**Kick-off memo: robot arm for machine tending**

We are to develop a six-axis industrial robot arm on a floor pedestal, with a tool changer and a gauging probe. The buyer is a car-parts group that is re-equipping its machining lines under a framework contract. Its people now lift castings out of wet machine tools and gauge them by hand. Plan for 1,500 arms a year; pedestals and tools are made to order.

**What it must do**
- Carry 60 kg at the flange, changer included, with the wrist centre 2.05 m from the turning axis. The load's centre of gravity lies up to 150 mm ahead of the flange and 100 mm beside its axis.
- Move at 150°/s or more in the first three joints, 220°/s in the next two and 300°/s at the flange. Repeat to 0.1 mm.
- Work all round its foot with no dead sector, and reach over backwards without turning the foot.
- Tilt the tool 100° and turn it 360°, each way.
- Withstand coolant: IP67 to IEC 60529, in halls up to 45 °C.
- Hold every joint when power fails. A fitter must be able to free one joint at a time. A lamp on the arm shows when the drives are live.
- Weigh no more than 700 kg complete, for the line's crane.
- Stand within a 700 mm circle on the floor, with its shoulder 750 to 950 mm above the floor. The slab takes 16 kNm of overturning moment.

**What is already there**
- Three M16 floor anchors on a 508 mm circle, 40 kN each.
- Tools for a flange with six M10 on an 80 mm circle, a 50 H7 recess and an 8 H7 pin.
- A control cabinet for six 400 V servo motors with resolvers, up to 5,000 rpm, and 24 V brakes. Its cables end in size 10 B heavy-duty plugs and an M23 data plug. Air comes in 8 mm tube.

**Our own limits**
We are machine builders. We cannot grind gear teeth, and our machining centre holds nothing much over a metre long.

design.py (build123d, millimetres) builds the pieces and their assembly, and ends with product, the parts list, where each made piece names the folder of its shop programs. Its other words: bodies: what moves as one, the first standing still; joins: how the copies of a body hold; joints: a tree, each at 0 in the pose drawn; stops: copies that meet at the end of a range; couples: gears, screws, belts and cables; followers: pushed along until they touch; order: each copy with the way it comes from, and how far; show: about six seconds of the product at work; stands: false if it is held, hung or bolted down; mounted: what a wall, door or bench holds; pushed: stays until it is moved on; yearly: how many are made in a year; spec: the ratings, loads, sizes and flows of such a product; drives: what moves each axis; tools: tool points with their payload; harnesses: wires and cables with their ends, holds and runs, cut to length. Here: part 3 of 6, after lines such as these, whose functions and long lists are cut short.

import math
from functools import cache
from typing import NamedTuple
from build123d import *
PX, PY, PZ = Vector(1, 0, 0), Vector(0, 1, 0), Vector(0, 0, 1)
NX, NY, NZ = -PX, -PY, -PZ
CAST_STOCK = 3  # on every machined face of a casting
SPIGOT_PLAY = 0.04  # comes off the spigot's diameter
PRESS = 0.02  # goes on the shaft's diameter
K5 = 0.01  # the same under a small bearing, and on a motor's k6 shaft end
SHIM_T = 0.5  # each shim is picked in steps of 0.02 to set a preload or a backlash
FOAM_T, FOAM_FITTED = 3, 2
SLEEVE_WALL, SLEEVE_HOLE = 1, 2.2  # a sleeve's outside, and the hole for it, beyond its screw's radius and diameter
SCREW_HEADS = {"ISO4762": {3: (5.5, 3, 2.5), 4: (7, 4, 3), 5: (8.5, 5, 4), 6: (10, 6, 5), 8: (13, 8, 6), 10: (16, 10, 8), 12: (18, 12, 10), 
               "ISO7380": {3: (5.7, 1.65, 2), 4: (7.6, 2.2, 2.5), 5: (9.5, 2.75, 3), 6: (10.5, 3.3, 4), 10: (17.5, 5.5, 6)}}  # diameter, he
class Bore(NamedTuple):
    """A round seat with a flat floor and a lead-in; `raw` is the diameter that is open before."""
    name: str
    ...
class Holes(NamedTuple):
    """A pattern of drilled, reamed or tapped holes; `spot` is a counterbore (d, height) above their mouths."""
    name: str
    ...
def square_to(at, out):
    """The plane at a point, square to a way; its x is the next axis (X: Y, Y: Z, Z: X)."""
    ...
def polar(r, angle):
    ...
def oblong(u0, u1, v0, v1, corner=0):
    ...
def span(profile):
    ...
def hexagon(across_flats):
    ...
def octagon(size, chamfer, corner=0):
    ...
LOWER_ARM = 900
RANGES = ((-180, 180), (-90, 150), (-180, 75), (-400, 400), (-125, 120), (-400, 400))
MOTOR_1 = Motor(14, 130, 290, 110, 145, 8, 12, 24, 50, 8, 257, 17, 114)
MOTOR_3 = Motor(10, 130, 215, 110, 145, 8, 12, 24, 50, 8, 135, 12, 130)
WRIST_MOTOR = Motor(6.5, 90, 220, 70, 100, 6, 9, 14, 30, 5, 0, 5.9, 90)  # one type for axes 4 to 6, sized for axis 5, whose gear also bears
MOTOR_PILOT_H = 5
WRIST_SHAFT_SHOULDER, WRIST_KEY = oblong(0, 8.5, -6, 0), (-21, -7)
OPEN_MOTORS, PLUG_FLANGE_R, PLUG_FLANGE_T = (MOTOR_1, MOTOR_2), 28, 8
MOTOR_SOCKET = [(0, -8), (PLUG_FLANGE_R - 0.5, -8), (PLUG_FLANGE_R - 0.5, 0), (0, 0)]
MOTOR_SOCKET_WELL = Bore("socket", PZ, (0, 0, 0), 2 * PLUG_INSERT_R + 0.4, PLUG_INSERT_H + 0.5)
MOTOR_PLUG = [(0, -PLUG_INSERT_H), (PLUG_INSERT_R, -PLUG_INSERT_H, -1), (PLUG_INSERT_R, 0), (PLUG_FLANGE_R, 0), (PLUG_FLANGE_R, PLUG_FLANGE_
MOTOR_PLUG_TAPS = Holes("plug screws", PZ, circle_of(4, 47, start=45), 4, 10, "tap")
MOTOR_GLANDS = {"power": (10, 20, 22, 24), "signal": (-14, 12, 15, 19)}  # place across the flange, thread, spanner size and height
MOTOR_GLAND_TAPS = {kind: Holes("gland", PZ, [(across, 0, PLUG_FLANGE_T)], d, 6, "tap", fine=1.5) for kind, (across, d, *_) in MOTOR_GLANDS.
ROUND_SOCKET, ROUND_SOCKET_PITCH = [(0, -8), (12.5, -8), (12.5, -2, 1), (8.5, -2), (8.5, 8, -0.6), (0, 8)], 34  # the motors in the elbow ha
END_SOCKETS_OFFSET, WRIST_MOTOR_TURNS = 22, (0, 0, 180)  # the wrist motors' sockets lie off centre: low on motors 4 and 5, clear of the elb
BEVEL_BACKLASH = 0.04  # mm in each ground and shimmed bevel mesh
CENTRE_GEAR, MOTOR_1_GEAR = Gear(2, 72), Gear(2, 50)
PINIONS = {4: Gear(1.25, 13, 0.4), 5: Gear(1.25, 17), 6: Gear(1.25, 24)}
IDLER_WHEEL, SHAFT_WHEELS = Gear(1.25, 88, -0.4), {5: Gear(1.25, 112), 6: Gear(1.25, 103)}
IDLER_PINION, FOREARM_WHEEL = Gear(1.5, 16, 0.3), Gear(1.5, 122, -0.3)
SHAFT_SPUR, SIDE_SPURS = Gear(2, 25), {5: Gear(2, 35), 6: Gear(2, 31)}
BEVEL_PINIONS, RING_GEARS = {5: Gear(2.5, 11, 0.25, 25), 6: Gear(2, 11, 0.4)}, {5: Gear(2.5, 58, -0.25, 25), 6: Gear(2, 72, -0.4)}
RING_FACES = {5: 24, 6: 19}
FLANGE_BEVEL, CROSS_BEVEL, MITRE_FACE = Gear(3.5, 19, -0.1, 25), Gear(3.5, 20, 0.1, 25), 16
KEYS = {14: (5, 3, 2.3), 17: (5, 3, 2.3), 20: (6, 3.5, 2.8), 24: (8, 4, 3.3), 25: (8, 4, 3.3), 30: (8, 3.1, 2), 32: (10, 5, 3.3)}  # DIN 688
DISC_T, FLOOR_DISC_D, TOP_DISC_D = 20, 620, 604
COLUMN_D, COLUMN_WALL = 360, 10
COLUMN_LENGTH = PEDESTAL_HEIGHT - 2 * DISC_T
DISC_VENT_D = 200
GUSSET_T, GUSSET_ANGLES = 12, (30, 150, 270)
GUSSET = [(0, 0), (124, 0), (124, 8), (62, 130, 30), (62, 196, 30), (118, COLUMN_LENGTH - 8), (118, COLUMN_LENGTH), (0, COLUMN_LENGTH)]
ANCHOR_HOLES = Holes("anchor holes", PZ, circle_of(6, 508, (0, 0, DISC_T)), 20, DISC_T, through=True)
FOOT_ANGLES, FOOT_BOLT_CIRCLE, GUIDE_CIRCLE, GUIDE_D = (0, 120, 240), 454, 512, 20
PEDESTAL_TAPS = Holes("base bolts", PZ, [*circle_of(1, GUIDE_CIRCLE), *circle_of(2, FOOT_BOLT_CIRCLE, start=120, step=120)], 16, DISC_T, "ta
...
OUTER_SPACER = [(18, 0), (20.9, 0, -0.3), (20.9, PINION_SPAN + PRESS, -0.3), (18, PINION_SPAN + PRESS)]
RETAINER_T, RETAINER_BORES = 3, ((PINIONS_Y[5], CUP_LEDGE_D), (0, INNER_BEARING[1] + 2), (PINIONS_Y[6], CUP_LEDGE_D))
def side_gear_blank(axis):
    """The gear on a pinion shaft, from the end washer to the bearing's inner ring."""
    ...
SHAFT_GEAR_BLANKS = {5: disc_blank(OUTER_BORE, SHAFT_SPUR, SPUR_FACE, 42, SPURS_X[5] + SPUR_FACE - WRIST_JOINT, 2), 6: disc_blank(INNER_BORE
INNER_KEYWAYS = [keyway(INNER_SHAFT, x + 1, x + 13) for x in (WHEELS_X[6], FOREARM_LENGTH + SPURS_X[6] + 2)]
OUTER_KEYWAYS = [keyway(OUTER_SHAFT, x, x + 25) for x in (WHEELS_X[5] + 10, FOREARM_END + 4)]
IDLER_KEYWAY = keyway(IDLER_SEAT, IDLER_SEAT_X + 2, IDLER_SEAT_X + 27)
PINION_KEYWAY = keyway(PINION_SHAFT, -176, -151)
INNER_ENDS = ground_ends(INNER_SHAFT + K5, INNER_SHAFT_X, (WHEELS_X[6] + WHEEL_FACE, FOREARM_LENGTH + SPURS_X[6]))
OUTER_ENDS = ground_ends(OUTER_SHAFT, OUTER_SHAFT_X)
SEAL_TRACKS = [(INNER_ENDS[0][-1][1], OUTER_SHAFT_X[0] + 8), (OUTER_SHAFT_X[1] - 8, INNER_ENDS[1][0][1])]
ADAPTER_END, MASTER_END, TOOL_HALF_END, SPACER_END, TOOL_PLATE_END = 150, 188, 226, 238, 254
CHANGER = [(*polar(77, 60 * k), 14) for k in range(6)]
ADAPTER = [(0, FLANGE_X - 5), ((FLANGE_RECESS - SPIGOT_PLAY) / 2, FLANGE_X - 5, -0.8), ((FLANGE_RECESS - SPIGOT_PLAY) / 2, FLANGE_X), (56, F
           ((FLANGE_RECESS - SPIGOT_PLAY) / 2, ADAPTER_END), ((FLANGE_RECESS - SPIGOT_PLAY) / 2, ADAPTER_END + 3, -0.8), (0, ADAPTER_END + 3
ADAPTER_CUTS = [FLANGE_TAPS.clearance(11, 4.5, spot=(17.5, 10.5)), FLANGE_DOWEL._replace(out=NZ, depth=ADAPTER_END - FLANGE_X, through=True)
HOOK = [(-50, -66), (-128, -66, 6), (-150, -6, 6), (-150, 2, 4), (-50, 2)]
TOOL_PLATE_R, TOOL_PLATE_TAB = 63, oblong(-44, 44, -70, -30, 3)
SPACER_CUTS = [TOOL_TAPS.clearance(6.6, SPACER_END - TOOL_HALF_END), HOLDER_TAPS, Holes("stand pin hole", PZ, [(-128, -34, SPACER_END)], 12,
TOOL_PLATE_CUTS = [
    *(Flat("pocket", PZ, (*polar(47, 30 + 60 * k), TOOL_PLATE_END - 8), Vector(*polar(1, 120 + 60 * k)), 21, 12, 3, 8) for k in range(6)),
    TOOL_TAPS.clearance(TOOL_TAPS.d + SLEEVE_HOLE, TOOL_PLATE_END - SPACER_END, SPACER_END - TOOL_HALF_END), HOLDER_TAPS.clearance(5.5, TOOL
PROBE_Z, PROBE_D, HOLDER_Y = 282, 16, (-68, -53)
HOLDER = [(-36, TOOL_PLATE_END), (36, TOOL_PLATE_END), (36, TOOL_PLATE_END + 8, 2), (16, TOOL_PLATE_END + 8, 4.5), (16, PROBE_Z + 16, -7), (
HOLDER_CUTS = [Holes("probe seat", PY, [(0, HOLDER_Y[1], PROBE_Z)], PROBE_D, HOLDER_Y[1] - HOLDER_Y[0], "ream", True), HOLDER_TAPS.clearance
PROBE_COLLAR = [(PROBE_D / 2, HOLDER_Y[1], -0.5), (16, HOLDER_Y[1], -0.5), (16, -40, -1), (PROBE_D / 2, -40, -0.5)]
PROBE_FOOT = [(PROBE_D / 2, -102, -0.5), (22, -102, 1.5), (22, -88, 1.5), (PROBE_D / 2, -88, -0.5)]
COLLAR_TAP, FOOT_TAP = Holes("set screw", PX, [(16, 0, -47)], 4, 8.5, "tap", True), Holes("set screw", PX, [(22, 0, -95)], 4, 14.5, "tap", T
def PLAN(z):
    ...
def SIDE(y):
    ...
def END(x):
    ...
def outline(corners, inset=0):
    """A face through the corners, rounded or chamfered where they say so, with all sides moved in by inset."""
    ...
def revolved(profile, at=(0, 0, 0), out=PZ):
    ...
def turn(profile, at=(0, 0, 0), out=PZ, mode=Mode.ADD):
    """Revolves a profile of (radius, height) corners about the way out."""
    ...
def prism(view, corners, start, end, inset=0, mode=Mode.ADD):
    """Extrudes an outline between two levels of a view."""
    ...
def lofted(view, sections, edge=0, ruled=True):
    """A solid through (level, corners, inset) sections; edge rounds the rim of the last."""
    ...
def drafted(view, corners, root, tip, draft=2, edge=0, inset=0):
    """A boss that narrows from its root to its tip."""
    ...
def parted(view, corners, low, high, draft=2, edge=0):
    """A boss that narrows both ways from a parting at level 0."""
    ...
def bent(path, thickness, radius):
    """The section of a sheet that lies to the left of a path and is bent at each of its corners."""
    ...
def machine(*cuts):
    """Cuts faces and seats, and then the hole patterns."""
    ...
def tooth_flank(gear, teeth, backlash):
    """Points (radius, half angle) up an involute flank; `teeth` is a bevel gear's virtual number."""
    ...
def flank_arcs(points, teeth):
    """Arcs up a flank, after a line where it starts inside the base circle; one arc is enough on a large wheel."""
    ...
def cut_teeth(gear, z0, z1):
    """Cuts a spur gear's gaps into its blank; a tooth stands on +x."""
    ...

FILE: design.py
def bevel_teeth(gear, mate, face):
    """One tooth of a bevel gear below its apex at the origin, and the (radius, height) of its root at heel and toe."""
    cone, distance = math.atan2(gear.teeth, mate.teeth), math.hypot(gear.r, mate.r)
    virtual, toe = gear.teeth / math.cos(cone), 1 - face / distance
    flank = tooth_flank(gear, virtual, BEVEL_BACKLASH)

    def on_back_cone(r, angle):
        spot = Vector(*polar(r * math.cos(cone), angle / math.cos(cone)), (r - gear.module * virtual / 2) * math.sin(cone) - mate.r)
        return spot * (distance ** 2 / spot.dot(Vector(gear.r, 0, -mate.r)))

    def section(size):
        one, other = ([on_back_cone(r, side * a) * size for r, a in flank] for side in (-1, 1))
        sunk = [on_back_cone(flank[0][0] - 0.4, side * flank[0][1]) * size for side in (1, -1)]
        return Wire([*flank_arcs(one, virtual), Edge.make_line(one[-1], other[-1]), *flank_arcs(other, virtual)[::-1], *Wire.make_polygon([other[0], *sunk, one[0]], close=False).edges()])

    root = on_back_cone(flank[0][0], 0)
    return Solid.make_loft([section(0.995), section(toe + 0.005)], True), (root.X, root.Z), (root.X * toe, root.Z * toe)


def cut_hub_keyway(shaft, z0, z1):
    width, _, depth = KEYS[round(shaft)]
    prism(PLAN, oblong(0, shaft / 2 + depth, -width / 2, width / 2), z0, z1, mode=Mode.SUBTRACT)


def turned_piece(profile, *cuts):
    with BuildPart() as piece:
        turn(profile)
        machine(*cuts)
    return piece.part


def keyed_gear(blank, gear, shaft):
    """A spur gear with its teeth on the blank's largest diameter and a keyway under the first tooth."""
    with BuildPart() as piece:
        turn(blank)
        cut_teeth(gear, *span([corner for corner in blank if corner[0] == gear.tip]))
        cut_hub_keyway(shaft, *span(blank))
    return piece.part


def machined_casting(outside, room, cuts):
    with BuildPart() as piece:
        add(outside)
        add(room, mode=Mode.SUBTRACT)
        machine(*cuts)
    return piece.part


# ================================================================ castings

def base_outside():
    with BuildPart() as box:
        add(drafted(PLAN, REAR_BOX, BASE_FLOOR + 1, BOX_TOP, 1.1, 4))
        turn(REAR_BOX_SWEEP, mode=Mode.SUBTRACT)
        prism(SIDE, REAR_BOX_SLOPE, -BASE_R, BASE_R, mode=Mode.SUBTRACT)
    with BuildPart() as buttress:
        add(lofted(PLAN, [(FOOT_H - 2, BUTTRESS_ROOT), (BUTTRESS_TOP, BUTTRESS_TIP)], 4))
        add(drafted(PLAN, BOLT_POCKET, FOOT_H - 3, BUTTRESS_TOP + 1, -1.2), mode=Mode.SUBTRACT)
    with BuildPart() as base:
        turn(BASE_PROFILE)
        rib = drafted(PLAN, TOP_RIB, BASE_RIM - 2, RIB_TOP, 14, 2)
        add([Rot(0, 0, angle) * rib for angle in RIB_ANGLES])
        add(box.part)
        add([drafted(PLAN, foot, BASE_FLOOR + 1, FOOT_H + 2, 3, 4) for foot in (FOOT, REAR_FOOT, [(x, -y, r) for x, y, r in REAR_FOOT])])
        with PolarLocations(0, len(FOOT_ANGLES)):
            add(drafted(PLAN, FOOT_PAD, BASE_FLOOR + 1, -CAST_STOCK, 3))
            add(buttress.part)
        add(drafted(PLAN, STOP_BOSS, FOOT_H, STOP_BOSS_TOP, 1.5, 3))
    return base.part


def base_room():
    with BuildPart() as room:
        prism(SIDE, REAR_ROOM, -REAR_ROOM_WIDTH / 2, REAR_ROOM_WIDTH / 2)
        turn(oblong(0, PARTITION_R, 0, REDUCER_1_SEAT + 8), mode=Mode.SUBTRACT)
        prism(END, GROMMET_BOSS, 0, BASE_GROMMET_SEAT.at[0], mode=Mode.SUBTRACT)
        turn(BASE_ROOM)
        turn(oblong(0, BASE_GROMMET_SEAT.d / 2 - CAST_STOCK, -40, 5), BASE_GROMMET_SEAT.at, NX)
        prism(PLAN, CABLE_GATE, REAR_ROOM[0][1], 40)
    return room.part


def make_base():
    return machined_casting(base_outside(), base_room(), BASE_CUTS)


def frame_body():
    with BuildPart() as body:
        add(drafted(SIDE, FRAME_BODY, 0, FRAME_BODY_BACK, 2, 10))
        add(drafted(SIDE, FRAME_BODY, 0, 60, 3))
        prism(END, CHIN_FACE, -20, 400, mode=Mode.SUBTRACT)
        fillet(body.edges(Select.NEW), 7)
        turn(DISH, shoulder(0), PY, Mode.SUBTRACT)
    return body.part


def frame_outside():
    with BuildPart() as frame:
        turn(NECK_PROFILE)
        add(frame_body())
        fillet(frame.edges(Select.NEW).filter_by(lambda edge: edge.center().Y > 0), 10)
        with PolarLocations(0, 2, -NECK_FLAT_ANGLE):
            add(drafted(END, NECK_FLAT, -60, 60, 0), mode=Mode.SUBTRACT)
        add(drafted(SIDE, EYE_WEB, EYE_WEB_Y[1], EYE_WEB_Y[0], 3, 3))
        turn(DRUM_PROFILE, shoulder(0), PY)
        turn(MOTOR_2_BOSS, shoulder(0), PY)
        with Locations(shoulder(0)):
            add(drafted(SIDE, MOTOR_2_PAD, 30, MOTOR_2_FACE + CAST_STOCK, 3))
        add(drafted(SIDE, PULL_CAP_BOSS, 10, PULL_CAP_HOLE.places[0][1], 6, 3))
        add(drafted(SIDE, SADDLE, 0, -104, 2, 4))
        add([drafted(SIDE, corners, root, SHOULDER_STOP_Y) for corners, root in SHOULDER_STOPS])
        add(drafted(SIDE, FACE_RIB, 0, 30, 2, 2))
        add(drafted(SIDE, oblong(10, 74, 210, 246, 8), -80, OUTRIGGER_FACE - CAST_STOCK, 3))
        prism(PLAN, TOWER, FRAME_FOOT - CAST_STOCK, MOTOR_1_FACE - 10)
        with Locations(MOTOR_1_AT[:2]):
            add(lofted(PLAN, [(MOTOR_1_FACE - 50, octagon(112, 32, 6)), (MOTOR_1_FACE - 22, MOTOR_1_PAD), (MOTOR_1_FACE - 1, MOTOR_1_PAD)]))
            add(drafted(PLAN, MOTOR_1_LAND, MOTOR_1_FACE - 1, MOTOR_1_FACE + CAST_STOCK, 0))
        add(parted(SIDE, STOP_LUG, -9, 9, 3))
        with BuildSketch(Plane.XZ):
            with Locations((EYE_AT[0], EYE_AT[2])):
                SlotOverall(*EYE, rotation=90)
        extrude(amount=-EYE_WEB_Y[0], mode=Mode.SUBTRACT)
    return frame.part


def frame_room():
    with BuildPart() as room:
        turn(NECK_ROOM)
        turn(GEAR_1_ROOM, (*MOTOR_1_AT[:2], 0))
        add(drafted(PLAN, TUB_ROOM, TUB_RIM + 10, TUB_FLOOR, 3, 5))
        turn(TUB_TIE_BOSS, TUB_TIE_TAP.places[0], mode=Mode.SUBTRACT)
        turn(oblong(0, CABLE_TUNNEL_D / 2, -140, 0), CABLE_TUNNEL_AT, PY)
        add(drafted(SIDE, CHIN_ROOM, -130, 22, 1, 5))
        add(drafted(SIDE, SADDLE_ROOM, -130, -14, 1, 5))
        turn(DRUM_ROOM, shoulder(0), PY)
        prism(PLAN, DRAIN_SLOT, 240, DRAIN_SEAT.at.Z - CAST_STOCK)
    return room.part


def make_frame():
    return machined_casting(frame_outside(), frame_room(), FRAME_CUTS)


def arm_section(inner, outer, half, crown=20):
    """The lower arm's section: a crowned inner face, and a raised band along each edge."""
    side = [(half - 12, inner - crown, 20), (half - 6, outer + 56, 5), (half, outer + 48, 5), (half - 1, outer + 6, 16)]
    return [(0, inner, 220), *side, (0, outer, 400), *((-x, y, r) for x, y, r in side[::-1])]


def arm_room_section(inner, outer, half, crown=20):
    side = [(half - 11, inner - crown, 22), (half - 4, outer + 6, 20)]
    return [(0, inner - crown * crown / 130), *side, (0, outer + 1), *((-x, y, r) for x, y, r in side[::-1])]


def lip_section(inner, half, crown):
    side = [(half - 6, inner - crown, 8), (half + 10, ARM_CHEEK - 22, 2)]
    return [(0, inner, 200), *side, *((-x, y, r) for x, y, r in side[::-1])]


def lower_arm_outside():
    with BuildPart() as arm:
        add(lofted(PLAN, [(z, arm_section(*row)) for z, *row in ARM_ROWS], ruled=False))
        add([lofted(END, [(-160, relief, -4), (0, relief), (160, relief, -4)]) for relief in HUB_RELIEFS], mode=Mode.SUBTRACT)
        for z, r, pilot in zip((0, LOWER_ARM), HUB_R, OUTPUT_D):
            turn([(0, HUB_OUTSIDE - CAST_STOCK), (r, HUB_OUTSIDE - CAST_STOCK, 9), (r, HUB_FACE + CAST_STOCK), (pilot / 2 - 48, HUB_FACE + CAST_STOCK), (pilot / 2 - 52, OUTPUT_FACE - 2), (0, OUTPUT_FACE - 2)], (0, 0, z), PY)
        add([drafted(SIDE, [(side * x, z, r) for x, z, r in DAMPER_RECESS], -40, DAMPER_FLOOR + 1, 3, 4, -3.5) for side in (1, -1)], mode=Mode.SUBTRACT)
        add(lofted(PLAN, [(z, lip_section(*row)) for z, *row in ARM_LIP], ruled=False))
        add(drafted(SIDE, DAMPER_WEB, ARM_CHEEK - 6, -100.5, 2))
        (x, y, z), corners, _ = DAMPERS["Elbow damper"]
        add([drafted(SIDE, [(side * (x + u), z + v, r) for u, v, r in corners], y - 15, y + 2, 4, inset=-1) for side in (1, -1)])
        with Locations((0, *ARM_CAP_AT[1:])):
            add(drafted(END, CAP, ARM_CAP_AT[0] - 22, ARM_CAP_AT[0] + 2, 8, 2, -7))
        add([drafted(END, ARM_POCKET, side * (ARM_POCKET_FLOOR + 20), side * ARM_POCKET_FLOOR, 15, 3, -3) for side in (1, -1)], mode=Mode.SUBTRACT)
    return arm.part


def lower_arm_room():
    with BuildPart() as room:
        add(lofted(PLAN, [(z, arm_room_section(*row), ARM_WALL) for z, *row in ARM_ROOM_ROWS]))
        for z, r, opening in zip((0, LOWER_ARM), HUB_R, HUB_OPENING_R):
            turn([(0, HUB_OUTSIDE - 30), (opening, HUB_OUTSIDE - 30), (opening, HUB_OUTSIDE + 20), (r - 12, HUB_OUTSIDE + 20, 6), (r - 12, HUB_FLOOR - CAST_STOCK, 8), (opening - 36, HUB_FLOOR - CAST_STOCK),
                  (opening - 42, HUB_FLOOR + 6), (0, HUB_FLOOR + 6)], (0, 0, z), PY)
        prism(SIDE, oblong(-WINDOW[1] / 2, WINDOW[1] / 2, WINDOW_Z - WINDOW[0] / 2, WINDOW_Z + WINDOW[0] / 2, 24), -160, -80)
        prism(SIDE, HARNESS_OUTLET, -260, -200)
    return room.part


def make_lower_arm():
    return machined_casting(lower_arm_outside(), lower_arm_room(), LOWER_ARM_CUTS)


def elbow_section(top, bottom, draft, front=ELBOW_FRONT + 5.5):
    """The elbow housing seen from the side."""
    front, rear = front - min(draft, 3.5), ELBOW_REAR + draft
    return [(front, bottom + 36, 10), (front, top, 2), (rear + 44, top - 1, 40), (rear - 1, 172, 90), (rear + 1, 96, 32), (rear + 47, -24, 60), (rear + 95, bottom + 3, 56), (front - 44, bottom, 24)]


def elbow_outside():
    with BuildPart() as housing:
        add(lofted(SIDE, [(y, elbow_section(*row)) for y, *row in ELBOW_ROWS]))
        prism(END, ELBOW_NOTCH, ELBOW_REAR - 10, GEARBOX_FACE, mode=Mode.SUBTRACT)
        turn(ELBOW_DRUM, out=PY)
        add(drafted(SIDE, ELBOW_STOP, ELBOW_ROWS[0][0] + 4, ELBOW_STOP_Y, 2, 2))
        add(lofted(END, [(ELBOW_FRONT - 60, GEARBOX_OUTLINE, 24), (ELBOW_FRONT - 22, GEARBOX_OUTLINE, 0.5), (ELBOW_FRONT + 2, GEARBOX_OUTLINE, 0.5)]))
    return housing.part


def elbow_room():
    with BuildPart() as room:
        levels = [ELBOW_ROWS[0][0] + ELBOW_WALL, ELBOW_ROWS[1][0] + 4, ELBOW_PARTING, ELBOW_ROWS[3][0] - 4, ELBOW_SIDE - 13]
        add(lofted(SIDE, [(y, elbow_section(*row[1:], ELBOW_FRONT - 12), ELBOW_WALL) for y, row in zip(levels, ELBOW_ROWS)]))
        prism(END, ELBOW_NOTCH, ELBOW_REAR - 10, GEARBOX_FACE, -ELBOW_WALL, Mode.SUBTRACT)
        turn(oblong(0, 112.5, -100, MOTOR_3_AT[1] - 4), out=PY, mode=Mode.SUBTRACT)
        turn(oblong(0, MOTOR_3_PAD / 2, -25, CAST_STOCK), MOTOR_3_AT, PY, Mode.SUBTRACT)
        add([revolved(SIDE_PLUG_PAD, at, PY) for at in SIDE_PLUGS.places], mode=Mode.SUBTRACT)
        turn(REDUCER_3_ROOM, out=PY)
        turn(oblong(0, MOTOR_3.pilot / 2 - 4, -50, 10), MOTOR_3_AT, PY)
        prism(SIDE, COVER_OUTLINE, ELBOW_SIDE - 20, ELBOW_SIDE + 25, COVER_RIM)
        prism(END, MOTOR_OPENING, ELBOW_FRONT - 40, ELBOW_FRONT + 30)
        prism(END, INLET_WINDOW, ELBOW_FRONT - 40, ELBOW_FRONT + 30)
    return room.part


def make_elbow_housing():
    return machined_casting(elbow_outside(), elbow_room(), ELBOW_CUTS)


def gear_housing_outside():
    with BuildPart() as housing:
        add(lofted(END, [(GEARBOX_FACE - CAST_STOCK, GEARBOX_OUTLINE), (SCREW_SEAT, GEARBOX_OUTLINE, 0.6), (GEARBOX_STEP + 2, GEARBOX_WAIST), (NOSE_END + 10, GEARBOX_RUN_OUT)]))
        turn(NOSE_PROFILE, on_axis_4(0), PX, Mode.INTERSECT)
        fillet(housing.edges(Select.NEW), 12)
        add(drafted(END, IDLER_HUMP, SCREW_SEAT - 6, GEARBOX_STEP + 2, 1.5, 8))
        pocket = drafted(END, SCREW_POCKET, SCREW_SEAT + 2, GEARBOX_FRONT + 30, -1.5)
        for (_, y, z), angle in zip(GEARBOX_TAPS.places, SCREW_POCKET_ANGLES):
            add(Pos(0, y, z) * Rot(angle, 0, 0) * pocket, mode=Mode.SUBTRACT)
    return housing.part


def gear_housing_room():
    with BuildPart() as room:
        turn(WHEEL_ROOM, on_axis_4(0), PX)
        turn(IDLER_ROOM, idler(0), PX)
        add(drafted(END, GEAR_ROOM, GEARBOX_FACE - 10, 222, 1, 3))
        add(drafted(END, FRONT_ROOM, GEARBOX_FACE - 10, GEARBOX_FRONT - 22, 1, 3))
        turn(NEEDLE_BOSS, NEEDLE_CUP_AT, PX, Mode.SUBTRACT)
    return room.part


def make_gear_housing():
    return machined_casting(gear_housing_outside(), gear_housing_room(), GEAR_HOUSING_CUTS)


def forearm_outside():
    with BuildPart() as tube:
        turn(FOREARM_PROFILE, out=PX)
        flange = wrist_section(*WRIST_ROWS[0][1:])
        add(lofted(END, [(FLARE_X[0], FLARE_ROOT), (FLARE_X[1], flange), (FOREARM_END + CAST_STOCK, flange)]))
        turn(FOREARM_SWELL, (0, PINIONS_Y[5], 0), PX)
    return tube.part


def forearm_room():
    return revolved(FOREARM_ROOM, out=PX)


def make_forearm():
    return machined_casting(forearm_outside(), forearm_room(), FOREARM_CUTS)

def fork_outside():
    with BuildPart() as fork:
        add(lofted(END, [(x, wrist_section(*row)) for x, *row in WRIST_ROWS], ruled=False))
        prism(SIDE, FORK_SLOT, -SLOT_HALF - 1, SLOT_HALF + 1, mode=Mode.SUBTRACT)
        turn(oblong(0, CHEEK_R + 3, -SLOT_HALF - 1, SLOT_HALF + 1), out=PY, mode=Mode.SUBTRACT)
        scallop = revolved([(0, NOSE_X - 3), (NOSE_R + 3, NOSE_X - 3, 3), (NOSE_R + 3, 220), (0, 220)], out=PX)
        add([Rot(0, side * RANGES[4][0], 0) * scallop for side in (1, -1)], mode=Mode.SUBTRACT)
        prism(SIDE, [(0, 0), polar(200, RANGES[4][0]), (200, 0), polar(200, -RANGES[4][0])], -NOSE_R - 2, NOSE_R + 2, mode=Mode.SUBTRACT)
        turn(NEAR_CHEEK, out=PY)
        turn(FAR_CHEEK, out=PY)
        turn(FORK_SWELL, (0, PINIONS_Y[5], 0), PX)
        add(drafted(SIDE, oblong(-134, -98, -56, 25, 8), 80, HOSE_PAD + 2, 3))
        add(drafted(SIDE, WRIST_RIB, 78, HOSE_PAD - 1.5, 8, 2))
    return fork.part


def fork_room():
    with BuildPart() as room:
        turn(CHEEK_ROOM, out=PY)
        prism(END, oblong(PINIONS_Y[5] - GEAR_POCKET_R, PINIONS_Y[6] + GEAR_POCKET_R, -GEAR_POCKET_R, GEAR_POCKET_R, GEAR_POCKET_R - 1), WRIST_JOINT - 30, GEAR_FLOOR - CAST_STOCK, CAST_STOCK)
    return room.part


def make_wrist_fork():
    return machined_casting(fork_outside(), fork_room(), FORK_CUTS)


def wrist_cover_outside():
    return revolved(WRIST_COVER, out=PY)


def make_wrist_cover():
    with BuildPart() as cover:
        add(wrist_cover_outside())
        machine(*WRIST_COVER_CUTS)
    return cover.part


def tilt_outside():
    with BuildPart() as housing:
        turn(TILT_BARREL, out=PY)
        add(parted(SIDE, TILT_NECK, 0.5 - TILT_HALF, TILT_HALF - 0.5, 2, 2))
        turn(TILT_NOSE, out=PX)
    return housing.part


def tilt_room():
    with BuildPart() as room:
        turn([(0, -70), (RING_BORE / 2 - 3, -70), (RING_BORE / 2 - 3, 14, 4), (0, 14)], out=PY)
        turn(oblong(0, TAIL_LEDGE_D / 2 - CAST_STOCK, 25, 140), out=PX)
    return room.part


def make_tilt_housing():
    return machined_casting(tilt_outside(), tilt_room(), TILT_CUTS)


# ================================================================ mouldings

def cover_form(inset):
    """The elbow cover's outside, or with its wall as inset the room in it: a tray with a bulge over motor 3."""
    with BuildPart() as form:
        add(drafted(SIDE, COVER_OUTLINE, COVER_FOOT, COVER_TOP - inset, 4, 4.5 - inset, inset))
        add(lofted(SIDE, [(COVER_FOOT + 4, BULGE_ROOT, inset), (BULGE_TOP - inset, BULGE_CROWN, inset)], 6 - inset))
        fillet(form.edges(Select.NEW), 2 + inset)
        pocket = drafted(SIDE, oblong(-COVER_POCKET_R, 40, -COVER_POCKET_R - 2, COVER_POCKET_R + 2, COVER_POCKET_R), COVER_FOOT + COVER_WALL - inset, BULGE_TOP + 1, -2, inset=-inset)
        for (x, _, z), angle in zip(COVER_TAPS.places, (0, 0, 0, 0, 125, 180, 215)):
            add(Pos(x, 0, z) * Rot(0, -angle, 0) * pocket, mode=Mode.SUBTRACT)
    return form.part


COVER_HOLES = COVER_TAPS.clearance(COVER_TAPS.d + SLEEVE_HOLE, COVER_WALL, FOAM_FITTED)


def make_elbow_cover():
    with BuildPart() as cover:
        add(cover_form(0))
        add(cover_form(COVER_WALL), mode=Mode.SUBTRACT)
        machine(COVER_HOLES)
    return cover.part


def make_cover_gasket():
    with BuildPart() as gasket:
        prism(SIDE, COVER_OUTLINE, ELBOW_SIDE, ELBOW_SIDE + FOAM_T)
        prism(SIDE, COVER_OUTLINE, ELBOW_SIDE, ELBOW_SIDE + FOAM_T, COVER_RIM + 2, Mode.SUBTRACT)
        machine(COVER_TAPS.clearance(COVER_HOLES.d, FOAM_T))
    return gasket.part


def damper_grip(name):
    return DAMPERS[name][2] - DAMPER_HEAD[1]


def damper_hollow(name):
    return drafted(PLAN, DAMPER_HOLLOW, 0, DAMPERS[name][2] - DAMPER_CROWN, 2, 4)


def make_damper(name):
    _, corners, thickness = DAMPERS[name]
    with BuildPart() as damper:
        add(drafted(PLAN, corners, 0, thickness, 0.6, 3))
        add(damper_hollow(name), mode=Mode.SUBTRACT)
        machine(Holes("screws", PZ, [(*place, damper_grip(name)) for place in DAMPER_SCREWS], DAMPER_TAPS[name].d + SLEEVE_HOLE, damper_grip(name), through=True, spot=(DAMPER_HEAD[0], DAMPER_HEAD[1] + 1)))
    return damper.part


def cap_form(inset):
    """The cap over a calibration face: its outside, or the room in it."""
    with BuildPart() as form:
        add(drafted(PLAN, CAP, 0, CAP_H - inset, 6, 5 - inset, inset))
        turn([(0, CAP_WALL - inset), (5.6 + inset, CAP_WALL - inset), (6.2 + inset, CAP_H + 1), (0, CAP_H + 1)], mode=Mode.SUBTRACT)
    return form.part


CAP_HOLE = Holes("screw", PZ, [(0, 0, CAP_WALL)], BASE_CAP_TAP.d + SLEEVE_HOLE, CAP_WALL, through=True)


def make_calibration_cap():
    with BuildPart() as cap:
        add(cap_form(0))
        add(cap_form(CAP_WALL), mode=Mode.SUBTRACT)
        machine(CAP_HOLE)
    return cap.part


# ================================================================ plate and sheet

def make_floor_disc():
    with BuildPart() as disc:
        with BuildSketch():
            Circle(FLOOR_DISC_D / 2)
            Circle(DISC_VENT_D / 2, mode=Mode.SUBTRACT)
        extrude(amount=DISC_T)
        machine(ANCHOR_HOLES)
    return disc.part


def make_top_disc():
    with BuildPart() as disc:
        with BuildSketch():
            Circle(TOP_DISC_D / 2)
            Circle(DISC_VENT_D / 2, mode=Mode.SUBTRACT)
        extrude(amount=-DISC_T)
        machine(PEDESTAL_TAPS, PEDESTAL_GUIDES, PEDESTAL_TIE_TAP)
    return disc.part


def make_column():
    with BuildPart() as column:
        with BuildSketch():
            Circle(COLUMN_D / 2)
            Circle(COLUMN_D / 2 - COLUMN_WALL, mode=Mode.SUBTRACT)
        extrude(amount=COLUMN_LENGTH)
    return column.part


def make_gusset():
    with BuildPart() as gusset:
        prism(SIDE, GUSSET, -GUSSET_T / 2, GUSSET_T / 2)
    return gusset.part


def bottom_disc(thickness, gap):
    with BuildPart() as disc:
        with BuildSketch(PLAN(BASE_FLOOR - gap)):
            Circle(BOTTOM_PLATE_D / 2)
            Circle(WEEP_HOLE_D / 2, mode=Mode.SUBTRACT)
        extrude(amount=-thickness)
        machine(BOTTOM_TAPS.clearance(6.6, thickness, gap))
    return disc.part


def make_glide_liner():
    return bottom_disc(GLIDE_LINER_T, 0)


def make_bottom_plate():
    return bottom_disc(BOTTOM_PLATE_T, GLIDE_LINER_T)


def make_seal_ring():
    with BuildPart() as ring:
        with BuildSketch(PLAN(BASE_TOP)):
            Circle(SEAL_RING_D / 2)
            Circle(SEAL_RING_BORE / 2, mode=Mode.SUBTRACT)
        extrude(amount=SEAL_RING_T)
        machine(SEAL_RING_TAPS.clearance(6.6, SEAL_RING_T))
    return ring.part


def make_connector_panel():
    with BuildPart() as panel:
        prism(PLAN, bent(PANEL_PATH[::-1], SHEET_T, BEND_R), PANEL_LOW, PANEL_HIGH)
        with BuildSketch(END(PANEL_X)):
            add(outline(BUTTON_WINDOW))
            with Locations(*(place[1:] for place in HAN_PLACES)):
                RectangleRounded(*HAN_CUTOUT, 2)
            with Locations(DATA_SOCKET_AT[1:]):
                Circle(10.2)
            with Locations(AIR_INLET_AT[1:]):
                Circle(COUPLER_HOLE_D / 2)
        extrude(amount=SHEET_T, mode=Mode.SUBTRACT)
        machine(GUARD_NUTS, HAN_NUTS, STANDOFF_HOLES)
    return panel.part


def window_frame(corners, window, start, end, holes):
    with BuildPart() as frame:
        prism(END, corners, start, end)
        prism(END, window, start, end, mode=Mode.SUBTRACT)
        machine(holes)
    return frame.part


def box_window(sill):
    return oblong(-REAR_ROOM_WIDTH / 2, REAR_ROOM_WIDTH / 2, sill, span(REAR_ROOM)[1], 3)


def make_box_flange():
    return window_frame(BOX_FLANGE, box_window(BOX_FLOOR_Z), BOX_BACK, BOX_BACK + BOX_FLANGE_T, BOX_TAPS.clearance(5.5, BOX_FLANGE_T, FOAM_FITTED))


def make_box_gasket():
    return window_frame(BOX_GASKET, box_window(span(REAR_ROOM)[0]), BASE_REAR - FOAM_T, BASE_REAR, BOX_TAPS.clearance(BOX_TAPS.d + SLEEVE_HOLE, FOAM_T))


def make_guard_gasket():
    return window_frame(GUARD, BUTTON_WINDOW, PANEL_X - FOAM_T, PANEL_X, GUARD_NUTS.clearance(4 + SLEEVE_HOLE, FOAM_T))


def make_hood():
    edge, bend = (Vector(x, 0, z) for x, z in HOOD_PATH[:2])
    with BuildPart() as hood:
        prism(SIDE, bent(HOOD_PATH, SHEET_T, BEND_R), SHEET_T - HOOD_HALF, HOOD_HALF - SHEET_T)
        prism(END, bent(HOOD_SKIRTS, SHEET_T, BEND_R), PANEL_X - 1, BOX_BACK)
        prism(Plane(bend, x_dir=PY, z_dir=PY.cross(edge - bend)).offset, HOOD_LIP_TRIM, -2 * SHEET_T, 2 * SHEET_T, mode=Mode.SUBTRACT)
    return hood.part


def make_box_floor():
    with BuildPart() as floor:
        prism(PLAN, BOX_FLOOR, BOX_FLOOR_Z, BOX_FLOOR_Z + BOX_FLOOR_T)
        machine(STRAP_TAPS, EARTH_STUD_HOLE)
    return floor.part


def make_button_guard():
    with BuildPart() as guard:
        prism(END, GUARD, PANEL_X - FOAM_FITTED - SHEET_T, PANEL_X - FOAM_FITTED)
        machine(GUARD_NUTS.clearance(4.5, SHEET_T, FOAM_FITTED))
    return guard.part


def make_battery_strap():
    with BuildPart() as strap:
        prism(SIDE, bent(STRAP_PATH, STRAP_T, STRAP_T), -STRAP_WIDTH / 2, STRAP_WIDTH / 2)
        prism(END, bent(STRAP_TABS_PATH, STRAP_T, STRAP_T), -STRAP_WIDTH / 2, STRAP_WIDTH / 2)
        with Locations((-STRAP_HOLES_X, 0), (STRAP_HOLES_X, 0)):
            Hole(2.25)
    return strap.part


def make_outrigger():
    with BuildPart() as bracket:
        prism(END, bent(OUTRIGGER_PATH, OUTRIGGER_T, OUTRIGGER_T), OUTRIGGER_X - OUTRIGGER_WIDTH / 2, OUTRIGGER_X + OUTRIGGER_WIDTH / 2)
        side = [(30, OUTRIGGER_FACE + 1), (30, OUTRIGGER_FACE - 20), (12, OUTRIGGER_FACE - 60), (12, OUTRIGGER_PATH[-1][0], 5)]
        prism(PLAN, [(OUTRIGGER_X + hand * u, *rest) for hand in (1, -1) for u, *rest in side[::hand]], 200, 270, mode=Mode.INTERSECT)
        machine(OUTRIGGER_TAPS.clearance(9, OUTRIGGER_T))
    return bracket.part


def make_tie_bar():
    with BuildPart() as bar:
        prism(END, bent(TIE_TONGUE_PATH, TIE_BAR_T, TIE_BAR_T), -TIE_BAR_WIDTH / 2, TIE_BAR_WIDTH / 2)
        with BuildSketch(Plane.XZ):
            SlotCenterToCenter(TIE_BAR_SPAN, TIE_BAR_WIDTH)
            with GridLocations(TIE_BAR_SPAN, 0, 2, 1):
                Circle(3.3, mode=Mode.SUBTRACT)
        extrude(amount=TIE_BAR_T)
    return bar.part


def make_lamp_bracket():
    with BuildPart() as bracket:
        prism(SIDE, bent(LAMP_BRACKET_PATH[::-1], SHEET_T, BEND_R), *LAMP_BRACKET_BEND)
        prism(END, LAMP_BRACKET_FACE, GEARBOX_STEP, GEARBOX_STEP + SHEET_T)
        prism(PLAN, LAMP_BRACKET_TOP, LAMP_AT[2] - SHEET_T, LAMP_AT[2])
        machine(LAMP_TAPS.clearance(6.6, SHEET_T), Holes("gland", PZ, [LAMP_AT], 12.4, SHEET_T, through=True))
    return bracket.part


def make_harness_bracket():
    with BuildPart() as bracket:
        prism(PLAN, bent(HARNESS_BRACKET_PATH, SHEET_T, BEND_R), *HARNESS_BRACKET_Z)
        prism(END, HARNESS_BRACKET_EAR, GEARBOX_FRONT, GEARBOX_FRONT + SHEET_T)
        machine(HOSE_BRACKET_TAPS.clearance(6.6, SHEET_T), COUPLER_HOLES, TIE_HOLES)
    return bracket.part


def make_inlet_plate():
    with BuildPart() as plate:
        prism(END, INLET_PLATE, ELBOW_FRONT, INLET_FACE)
        machine(GROMMET_HOLE, GROMMET_CLAMP_TAPS, INLET_TAPS.clearance(6.6, INLET_PLATE_T), *INLET_THREADS, INLET_DIMPLE)
    return plate.part


def make_grommet_clamp():
    with BuildPart() as ring:
        with BuildSketch(END(INLET_FACE)), Locations(HARNESS_INLET):
            Circle(GROMMET_CLAMP_D / 2)
            Circle(GROMMET_CLAMP_BORE / 2, mode=Mode.SUBTRACT)
        extrude(amount=INLET_PLATE_T)
        machine(GROMMET_CLAMP_HOLES)
    return ring.part


def make_motor_plate():
    with BuildPart() as plate:
        prism(END, MOTOR_PLATE, ELBOW_FRONT, GEARBOX_FACE)
        machine(*MOTOR_PLATE_CUTS)
    return plate.part


def make_bearing_retainer():
    with BuildPart() as plate:
        with BuildSketch(END(GEAR_FLOOR)):
            with Locations((PINIONS_MIDDLE, 0)):
                SlotCenterToCenter(PINIONS_APART, 2 * GEAR_POCKET_R - 2)
            for y, d in RETAINER_BORES:
                with Locations((y, 0)):
                    Circle(d / 2, mode=Mode.SUBTRACT)
        extrude(amount=-RETAINER_T)
        machine(RETAINER_TAPS.clearance(4.5, RETAINER_T))
    return plate.part


def make_gear_shim():
    with BuildPart() as plate:
        with BuildSketch(PLAN(TILT_HALF)):
            Circle(55)
            Circle(RING_BORE / 2 + 0.25, mode=Mode.SUBTRACT)
            with Locations(*((at.X, at.Y) for at in RING_5_HOLES.places)):
                Circle(RING_5_HOLES.d / 2, mode=Mode.SUBTRACT)
        extrude(amount=SHIM_T)
    return plate.part


def make_hose_plate():
    with BuildPart() as plate:
        prism(SIDE, HOSE_PLATE, HOSE_PAD, HOSE_PAD + HOSE_PLATE_T)
        machine(*HOSE_PLATE_CUTS)
    return plate.part


def make_tool_spacer():
    with BuildPart() as plate:
        prism(PLAN, CHANGER, TOOL_HALF_END, SPACER_END)
        prism(PLAN, HOOK, TOOL_HALF_END, SPACER_END)
        machine(*SPACER_CUTS)
    return plate.part


def tool_plate_sketch():
    with BuildSketch(PLAN(SPACER_END)) as sketch:
        Circle(TOOL_PLATE_R)
        add(outline(TOOL_PLATE_TAB))
        fillet([v for v in sketch.vertices() if -TOOL_PLATE_R < v.Y < -1], 6)
    return sketch.sketch


def make_tool_plate():
    sketch = tool_plate_sketch()
    with BuildPart() as plate:
        extrude(sketch, TOOL_PLATE_END - SPACER_END)
        machine(*TOOL_PLATE_CUTS)
    return plate.part


def make_probe_holder():
    with BuildPart() as holder:
        prism(SIDE, HOLDER, *HOLDER_Y)
        machine(*HOLDER_CUTS)
    return holder.part


def circuit_board(size, holes):
    with BuildPart() as board:
        with BuildSketch():
            Rectangle(*size)
            with Locations(*holes):
                Circle(1.6, mode=Mode.SUBTRACT)
        extrude(amount=BOARD_T)
    return board.part


def make_measuring_board():
    return circuit_board(MEASURING_BOARD, MEASURING_HOLES)


def make_brake_board():
    return circuit_board(BRAKE_BOARD, BRAKE_HOLES)


# ================================================================ turned pieces, shafts and gears

def make_guide_sleeve():
    return turned_piece(GUIDE_SLEEVE)

def make_stop_pin():
    return turned_piece(STOP_PIN, STOP_PIN_HOLE)


def make_cable_tube():
    return turned_piece(CABLE_TUBE, TUBE_GROOVE)


def make_hose_post():
    return turned_piece(HOSE_POST, *HOSE_POST_GROOVES)


def make_pinion_spacer():
    return turned_piece(PINION_SPACER)


def make_outer_spacer():
    return turned_piece(OUTER_SPACER)


def make_tilt_trunnion():
    return turned_piece(CARRIER, CARRIER_HOLES, TRUNNION_END_TAP)


def make_trunnion_cap():
    return turned_piece(TRUNNION_CAP, TRUNNION_CAP_HOLES)


def make_trunnion_end_plate():
    return turned_piece(TRUNNION_END_PLATE)


def make_ring_gear_hub():
    with BuildPart() as hub:
        turn(RING_HUB)
        machine(RING_HUB_HOLES)
        prism(PLAN, hexagon(HUB_FLATS), *span(RING_HUB), mode=Mode.SUBTRACT)
    return hub.part


def make_cross_shaft():
    return turned_piece(CROSS_SHAFT, CROSS_HEXAGON, HUB_HEXAGON, CROSS_END_TAP)


def make_flange_shaft():
    return turned_piece(FLANGE_SHAFT, FLANGE_HEXAGON, FLANGE_DRAW_HOLE, FLANGE_SHAFT_TAPS)


def make_bearing_cap():
    return turned_piece(BEARING_CAP, BEARING_CAP_HOLES, CAP_GUIDE_TAP)


def make_tool_flange():
    return turned_piece(TOOL_FLANGE, *TOOL_FLANGE_CUTS)


def make_adapter_plate():
    return turned_piece(ADAPTER, *ADAPTER_CUTS)


def make_probe_collar():
    return turned_piece(PROBE_COLLAR, COLLAR_TAP)


def make_probe_foot():
    return turned_piece(PROBE_FOOT, FOOT_TAP)


def drive_shaft(d, bore, ends, cuts):
    """A length of bright bar or tube between its two ground ends."""
    rear, front = ends
    return turned_piece(list(dict.fromkeys([(bore / 2, rear[0][1]), *rear, (d / 2, rear[-1][1]), (d / 2, front[0][1]), *front, (bore / 2, front[-1][1])])), *cuts)


def make_inner_shaft():
    rear, front = ([(SEAL_TRACK_D / 2, x) for x in track] for track in SEAL_TRACKS)
    return drive_shaft(INNER_BAR_D, 0, (INNER_ENDS[0] + rear, front + INNER_ENDS[1]), INNER_KEYWAYS)


def make_outer_shaft():
    return drive_shaft(OUTER_SHAFT, OUTER_SHAFT - 2 * OUTER_WALL, OUTER_ENDS, OUTER_KEYWAYS + INNER_SEAL_SEATS)


def make_motor_1_gear():
    return keyed_gear(MOTOR_1_GEAR_BLANK, MOTOR_1_GEAR, MOTOR_1.shaft)


def motor_pinion(axis):
    with BuildPart() as pinion:
        turn(pinion_blank(axis))
        machine(pinion_neck(axis), BLIND_KEYWAY)
        cut_teeth(PINIONS[axis], *pinion_teeth(axis))
    return pinion.part


def make_pinion_4():
    return motor_pinion(4)


def make_pinion_5():
    return motor_pinion(5)


def make_pinion_6():
    return keyed_gear(pinion_blank(6), PINIONS[6], PINION_BORE)


def make_wheel_5():
    return keyed_gear(WHEEL_5_BLANK, SHAFT_WHEELS[5], OUTER_BORE)


def make_wheel_6():
    return keyed_gear(WHEEL_6_BLANK, SHAFT_WHEELS[6], INNER_BORE)


def make_idler_wheel():
    return keyed_gear(IDLER_WHEEL_BLANK, IDLER_WHEEL, IDLER_BORE)


def make_idler_shaft():
    with BuildPart() as shaft:
        turn(IDLER_SHAFT)
        cut_teeth(IDLER_PINION, *IDLER_TEETH_X)
        machine(IDLER_KEYWAY)
    return shaft.part


def make_forearm_wheel():
    with BuildPart() as wheel:
        turn(FOREARM_WHEEL_BLANK)
        machine(FOREARM_WHEEL_HOLES)
        cut_teeth(FOREARM_WHEEL, FOREARM_WHEEL_X, SPINDLE_END)
    return wheel.part


def make_shaft_gear_5():
    return keyed_gear(SHAFT_GEAR_BLANKS[5], SHAFT_SPUR, OUTER_BORE)


def make_shaft_gear_6():
    return keyed_gear(SHAFT_GEAR_BLANKS[6], SHAFT_SPUR, INNER_BORE)


def make_side_gear_5():
    return keyed_gear(side_gear_blank(5), SIDE_SPURS[5], PINION_SHAFT)


def make_side_gear_6():
    return keyed_gear(side_gear_blank(6), SIDE_SPURS[6], PINION_SHAFT)


# ================================================================ bought units

def motor_zones(motor):
    """(radius, start, end) of the magnets, the brake, the resolver and the two ball races inside a motor."""
    return [(round(motor.size * r), round(motor.length * a), round(motor.length * b)) for r, a, b in ((0.26, 0.14, 0.6), (0.36, 0.66, 0.8), (0.2, 0.85, 0.94), (0.18, 0.02, 0.07), (0.17, 0.61, 0.65))]


def motor_socket(motor):
    """Where a motor is connected, and which way."""
    return (Vector(motor.head / 2 + 5, 0, motor.socket_at), PX) if motor.socket_at else (Vector(0, END_SOCKETS_OFFSET, motor.length + 5), PZ)


def round_sockets(motor):
    """The places of the M17 sockets for power and brake, and for resolver and thermistor."""
    (at, out), row = motor_socket(motor), PZ if motor.socket_at else PX
    return {kind: square_to(at + row * side * ROUND_SOCKET_PITCH / 2, out).location for kind, side in zip(MOTOR_GLANDS, (1, -1))}


def plug_taps(motor):
    at, out = motor_socket(motor)
    return MOTOR_PLUG_TAPS._replace(out=out, places=[square_to(at, out).from_local_coords(place) for place in MOTOR_PLUG_TAPS.places])


@cache
def motor_stator(motor):
    """Flange on z = 0, pilot below it, ribbed body and screwed end cover above."""
    diagonal, seam = math.sqrt(2) * (motor.bolt_circle / 2 - 0.75 * motor.bolt - 2), round(0.73 * motor.length)
    corner = motor.head - diagonal
    with BuildPart() as stator:
        prism(PLAN, octagon(motor.size, 0.06 * motor.size, 3), 0, motor.flange)
        prism(PLAN, octagon(motor.size - 4, motor.size - diagonal - 12, 3), motor.flange, seam)
        with BuildSketch(PLAN(motor.flange)):
            with PolarLocations(motor.bolt_circle / 2 + motor.bolt, 4, 45):
                Circle(2 * motor.bolt + 1)
        extrude(amount=seam, mode=Mode.SUBTRACT)
        with BuildSketch(PLAN(motor.flange + 4)):
            with Locations(*((side * (motor.size / 2 - 2), row * motor.size * (0.13 + 0.045 * k)) for side in (1, -1) for row in (1, -1) for k in range(4))):
                Rectangle(4, 0.02 * motor.size)
        extrude(amount=seam - motor.flange - 22, mode=Mode.SUBTRACT)
        prism(PLAN, octagon(motor.head, corner, 5), seam, motor.length - 5)
        add(drafted(PLAN, octagon(motor.head, corner, 5), motor.length - 5, motor.length, 3, 2, 0.8))
        with Locations(*((u, v, motor.length) for u, v, _ in octagon(motor.head - 12, corner - 4))):
            turn([(0, 0), (3.5, 0), (3.5, 3, 1), (0, 3)])
        turn([(0, -MOTOR_PILOT_H), ((motor.pilot - SPIGOT_PLAY) / 2, -MOTOR_PILOT_H, -0.5), ((motor.pilot - SPIGOT_PLAY) / 2, 0), (0, 0)])
        with GridLocations(motor.size - 10, 0.48 * motor.size, 2, 2), Locations((0, 0, seam)):
            add(drafted(PLAN, oblong(-5, 5, -5, 5, 2), 0, -10), mode=Mode.SUBTRACT)
            turn([(0, 1), (2.75, 1), (2.75, -4, 1), (0, -4)])
        if motor in OPEN_MOTORS:
            at, out = motor_socket(motor)
            turn(MOTOR_SOCKET, at, out)
            machine(MOTOR_SOCKET_WELL._replace(out=out, at=at), plug_taps(motor))
        else:
            with Locations(*round_sockets(motor).values()):
                turn(ROUND_SOCKET)
        with Locations(*((-motor.head / 2, side * 0.19 * motor.size, motor.length - 27) for side in (1, -1))):
            turn([(0, -2.5), (5, -2.5, 1), (7, 1), (0, 1)], out=NX, mode=Mode.SUBTRACT)
        add([revolved(oblong(0, *zone)) for zone in [(motor.shaft / 2 + 0.05, -MOTOR_PILOT_H, motor.length - 10), *motor_zones(motor)]], mode=Mode.SUBTRACT)
        if motor == WRIST_MOTOR:
            turn([(1.02 * r, z) for r, z, _ in WRIST_SHAFT_SHOULDER], mode=Mode.SUBTRACT)
        machine(motor_taps(motor, (0, 0, 0), PZ, 0).clearance(motor.bolt + 1, motor.flange))
    return stator.part


@cache
def motor_rotor(motor):
    (r, start, end), *_ = motor_zones(motor)
    with BuildPart() as rotor:
        turn([(0, -motor.shaft_length), ((motor.shaft + K5) / 2, -motor.shaft_length, -0.8), ((motor.shaft + K5) / 2, motor.length - 11), (0, motor.length - 11)])
        turn(oblong(0, r - 0.4, start + 0.2, end - 0.2))
        key_top = motor.shaft / 2 + KEYS[motor.shaft][2] - 0.3
        prism(PLAN, oblong(0, key_top, -motor.key / 2, motor.key / 2), *(WRIST_KEY if motor == WRIST_MOTOR else (3 - motor.shaft_length, -8)))
        if motor == WRIST_MOTOR:
            turn(WRIST_SHAFT_SHOULDER)
        if motor in SHAFT_END_TAPS:
            machine(SHAFT_END_TAPS[motor])
    return rotor.part


@cache
def motor_ring(motor, zone):
    """The spring-applied brake (zone 1), the resolver (2) or a ring of balls (3 and 4)."""
    r, start, end = motor_zones(motor)[zone]
    return turned_piece(oblong(motor.shaft / 2 + 0.5, r, start, end) if zone < 3 else oblong(motor.shaft / 2 + 0.05, r - 0.05, start + 0.05, end - 0.05, 2))


def make_motor_plug():
    return turned_piece(MOTOR_PLUG, MOTOR_PLUG_TAPS.clearance(4.5, PLUG_FLANGE_T), *MOTOR_GLAND_TAPS.values())


def motor_gland(kind):
    (_, d, flats, height), depth = MOTOR_GLANDS[kind], MOTOR_GLAND_TAPS[kind].depth
    with BuildPart() as gland:
        turn(oblong(0, d / 2, -depth, 0))
        turn([(0, 0), (flats / 2 - 1, 0), (flats / 2 - 1, height, 3), (0, height)])
        add([drafted(PLAN, hexagon(flats), low, high, 0) for low, high in ((0, 4), (8, height - 5))])
    return gland.part


def make_case_1():
    return turned_piece(CASE_1, CASE_1_TAPS.clearance(11, 24), DRAIN_PORT, DRAIN_PORT._replace(d=6, depth=41, kind="drill", through=True))


def make_output_1():
    return turned_piece(OUTPUT_1, OUTPUT_1_TAPS.clearance(13.5, 42, spot=(20, 75)))


def make_centre_gear():
    with BuildPart() as gear:
        turn(oblong(CENTRE_GEAR_HUB[0][0], CENTRE_GEAR.tip, *CENTRE_GEAR_Z))
        cut_teeth(CENTRE_GEAR, *CENTRE_GEAR_Z)
        turn(CENTRE_GEAR_HUB)
    return gear.part


def reducer_part(profile, at, *cuts):
    with BuildPart() as part:
        turn(profile, at, PY)
        machine(*cuts)
    return part.part


def input_gear(profile, motor):
    with BuildPart() as gear:
        turn(profile)
        cut_hub_keyway(motor.shaft, 0, motor.shaft_length)
        machine(Holes("end screw", PZ, [(0, 0, motor.shaft_length + INPUT_GRIPS[motor])], 9, INPUT_GRIPS[motor], through=True, spot=(14, 10)))
    return gear.part


def make_case_2():
    return reducer_part(CASE_2, shoulder(0), CASE_2_TAPS.clearance(11, 19, spot=(17.5, 12)))


def make_case_3():
    return reducer_part(CASE_3, (0, 0, 0), CASE_3_TAPS.clearance(9, 14, spot=(14, 13)), Bore("input", PY, MOTOR_3_AT, INPUT_3_D + 0.2, 76.2, lead=0))


def bevel_pinion(axis):
    tooth, heel, toe = bevel_teeth(BEVEL_PINIONS[axis], RING_GEARS[axis], RING_FACES[axis])
    shank, front = (PINION_SHAFT + PRESS) / 2, PINION_CONES_X[1]
    with BuildPart() as pinion:
        turn([(0, PINION_END), (shank, PINION_END, -0.8), (shank, front), (13, front), (13, -80), (heel[0], -76), heel, toe, (0, toe[1])])
        machine(PINION_KEYWAY, PINION_END_TAP)
        with PolarLocations(0, BEVEL_PINIONS[axis].teeth):
            add(tooth)
    return pinion.part


def ring_gear(axis, holes, phase=0):
    (tooth, heel, toe), apex = bevel_teeth(RING_GEARS[axis], BEVEL_PINIONS[axis], RING_FACES[axis]), abs(PINIONS_Y[axis])
    with BuildPart() as gear:
        turn([(RING_BORE / 2, RING_BACK, -0.5), (heel[0], RING_BACK, -0.5), (heel[0], apex + heel[1]), (toe[0], apex + toe[1]), (toe[0] - 0.5, RING_SEAT), (RING_BORE / 2, RING_SEAT, -0.5)])
        machine(holes)
        with Locations((0, 0, apex)), PolarLocations(0, RING_GEARS[axis].teeth, phase):
            add(tooth)
    return gear.part


def stock_bevel(gear, mate, seat, back, front):
    tooth, heel, toe = bevel_teeth(gear, mate, MITRE_FACE)
    with BuildPart() as bevel:
        turn([(0, back), (18, back), (18, heel[1] - 2.5), (heel[0] - 2, heel[1] - 2.5), heel, toe, (16.5, front), (0, front)])
        prism(PLAN, hexagon(seat.across_flats - PRESS), back, front, mode=Mode.SUBTRACT)
        with PolarLocations(0, gear.teeth):
            add(tooth)
    return bevel.part


@cache
def bearing_ring(size, part, rollers):
    """A ring that stands on z = 0; a tapered bearing stands on its cone's back face, and its narrower cup is flush with the other end."""
    bore, outside, width = size[:3]
    land, front = (bore + 0.32 * (outside - bore)) / 2, width - size[-1]
    return turned_piece({"outer ring": [(land + rollers + 0.1, front), (outside / 2, front, -0.4), (outside / 2, width, -0.4), (land + rollers + 0.1, width)],
                         "inner ring": [(bore / 2, 0, -0.4), (land, 0), (land, width), (bore / 2, width, -0.4)],
                         "rollers": oblong(land + 0.05, land + rollers + 0.05, 1, width - 1)}[part])


def lip_seal(size):
    """A radial shaft seal, its lip as it stands before the shaft opens it."""
    bore, outside, width = size
    return turned_piece([(bore / 2 + 1, 0), (outside / 2, 0, -0.5), (outside / 2, width, -0.5), (bore / 2 + 1, width), (bore / 2 - 0.5, 0.6 * width), (bore / 2 - 0.5, 0.4 * width)])


def o_ring(bore, cord):
    with BuildPart() as ring:
        Torus((bore + cord) / 2, cord / 2)
    return ring.part


@cache
def parallel_key(width, length, height):
    with BuildPart() as key:
        with BuildSketch():
            SlotOverall(length, width)
        extrude(amount=height)
    return key.part


def dowel(d, length):
    return turned_piece([(0, 0), (d / 2, 0, -d / 10), (d / 2, length, -d / 10), (0, length)])


def diamond_pin(d, length, start, end):
    """A dowel whose head, between two heights, is a sliding fit and relieved to a pair of lands across its y, so that it only stops the mating piece from turning."""
    with BuildPart() as pin:
        add(dowel(d + PRESS, length))
        turn(oblong((d - DIAMOND_PLAY) / 2, d, start, end), mode=Mode.SUBTRACT)
        for side in (1, -1):
            prism(PLAN, [(side * x, y) for x, y in ((d / 8, d / 2), (0.4 * d, 0), (d / 8, -d / 2), (d, -d / 2), (d, d / 2))], start, end, mode=Mode.SUBTRACT)
    return pin.part


def make_circlip():
    with BuildPart() as clip:
        with BuildSketch():
            Circle(CIRCLIP_GROOVE.d / 2)
            Circle(CIRCLIP_BORE / 2, mode=Mode.SUBTRACT)
            with Locations(*(polar(CIRCLIP_EYES_R, angle) for angle in (-24, 24))):
                Circle(3.5)
                Circle(1.25, mode=Mode.SUBTRACT)
            Rectangle(CIRCLIP_GROOVE.d, CIRCLIP_GAP, align=(Align.MIN, Align.CENTER), mode=Mode.SUBTRACT)
        extrude(amount=CIRCLIP_T)
    return clip.part

@cache
def screw(standard, d, length):
    """ISO 4762 cap screw, ISO 7380 button head, ISO 4017 hexagon bolt or ISO 4026 set screw."""
    with BuildPart() as piece:
        turn([(0, -length), (d / 2, -length, -min(0.12 * d, 0.6)), (d / 2, 0), (0, 0)])
        if standard == "ISO4017":
            prism(PLAN, hexagon(1.5 * d), 0, 0.625 * d)
            turn(oblong(0, 0.866 * d, -length, 0.625 * d)[:2] + [(0.866 * d, 0.625 * d, -0.11 * d), (0, 0.625 * d)], mode=Mode.INTERSECT)
        elif standard == "ISO4026":
            prism(PLAN, hexagon(d / 2), -0.45 * d, 0, mode=Mode.SUBTRACT)
        else:
            head, height, key = SCREW_HEADS[standard][d]
            turn([(0, 0), (head / 2, 0), *([(head / 2, height, -0.1 * d)] if standard == "ISO4762" else [(head / 2, 0.15 * height), (0.45 * head, 0.45 * height), (0.22 * head, height)]), (0, height)])
            prism(PLAN, hexagon(key), 0.45 * height, height, mode=Mode.SUBTRACT)
    return piece.part


@cache
def hex_nut(d, across_flats, height):
    with BuildPart() as nut:
        prism(PLAN, hexagon(across_flats), 0, height)
        Hole(d / 2)
    return nut.part


@cache
def screw_plug(d, length):
    with BuildPart() as plug:
        turn([(0, -length), (d / 2, -length, -0.6), (d / 2, 0), (0.7 * d, 0), (0.7 * d, 4, -1), (0, 4)])
        prism(PLAN, hexagon(d / 2), -2, 4, mode=Mode.SUBTRACT)
    return plug.part


@cache
def bulkhead(thread, length, across_flats, d, height, bore):
    """A gland, socket or hose coupling: its thread below z = 0, a hexagon and a round nose above."""
    with BuildPart() as fitting:
        turn([(0, -length), (thread / 2, -length, -0.6), (thread / 2, 0), (d / 2, 0), (d / 2, height, 1.5), (0, height)])
        prism(PLAN, hexagon(across_flats), 0, 4)
        turn(oblong(0, bore / 2, -length, height) if bore else oblong(0, 2, height - 2, height), mode=Mode.SUBTRACT)
    return fitting.part


def make_earth_bar():
    length, size = EARTH_BAR
    with BuildPart() as bar:
        prism(PLAN, oblong(-length / 2, length / 2, -size / 2, size / 2), 0, size)
        with GridLocations(length - size, 0, 2, 1):
            Hole(2.75)
        with GridLocations(EARTH_PITCH, 0, EARTH_WAYS, 1):
            turn([(0, size), (3, size), (3, size + 3, 1), (0, size + 3)])
            turn(oblong(0, 2.6, -size, size), (0, 0, size / 2), PY, Mode.SUBTRACT)
    return bar.part


def make_han_socket():
    with BuildPart() as socket:
        for size, start, end in ((HAN_FLANGE, 0, 4), (HAN_COLLAR, 4, HAN_SOCKET_H), ((HAN_CUTOUT[0] - 1, HAN_CUTOUT[1] - 1), -HAN_INSERT, 0)):
            prism(PLAN, oblong(-size[0] / 2, size[0] / 2, -size[1] / 2, size[1] / 2, 3), start, end)
        with GridLocations(*HAN_HOLES, 2, 2):
            Hole(2.25)
    return socket.part


def make_han_plug():
    top = HAN_SOCKET_H - 10 + HAN_HOOD_H
    with BuildPart() as plug:
        add(drafted(PLAN, oblong(-HAN_HOOD[0] / 2, HAN_HOOD[0] / 2, -HAN_HOOD[1] / 2, HAN_HOOD[1] / 2, 7), top - HAN_HOOD_H, top, 1.5, 4))
        prism(PLAN, oblong(-HAN_COLLAR[0] / 2, HAN_COLLAR[0] / 2, -HAN_COLLAR[1] / 2, HAN_COLLAR[1] / 2, 3), 0, HAN_SOCKET_H, mode=Mode.SUBTRACT)
        for side in (1, -1):
            for x in (-26, 26):
                add(drafted(SIDE, oblong(x - 5, x + 5, 13, 34, 4), side * (HAN_HOOD[1] / 2 - 2), side * (HAN_HOOD[1] / 2 + 8), 2, 2))
            turn([(0, 20), (7, 20), (7, 25, 1), (0, 25)], (0, 0, 30), PY * side)
    return plug.part


def han_gland(height):
    with BuildPart() as gland:
        prism(PLAN, hexagon(GLAND_FLATS), 0, 6)
        prism(PLAN, hexagon(GLAND_FLATS), height / 2, height - 4)
        turn([(0, 6), (16, 6), (16, height / 2), (17, height / 2), (17, height, 3), (0, height)])
    return gland.part
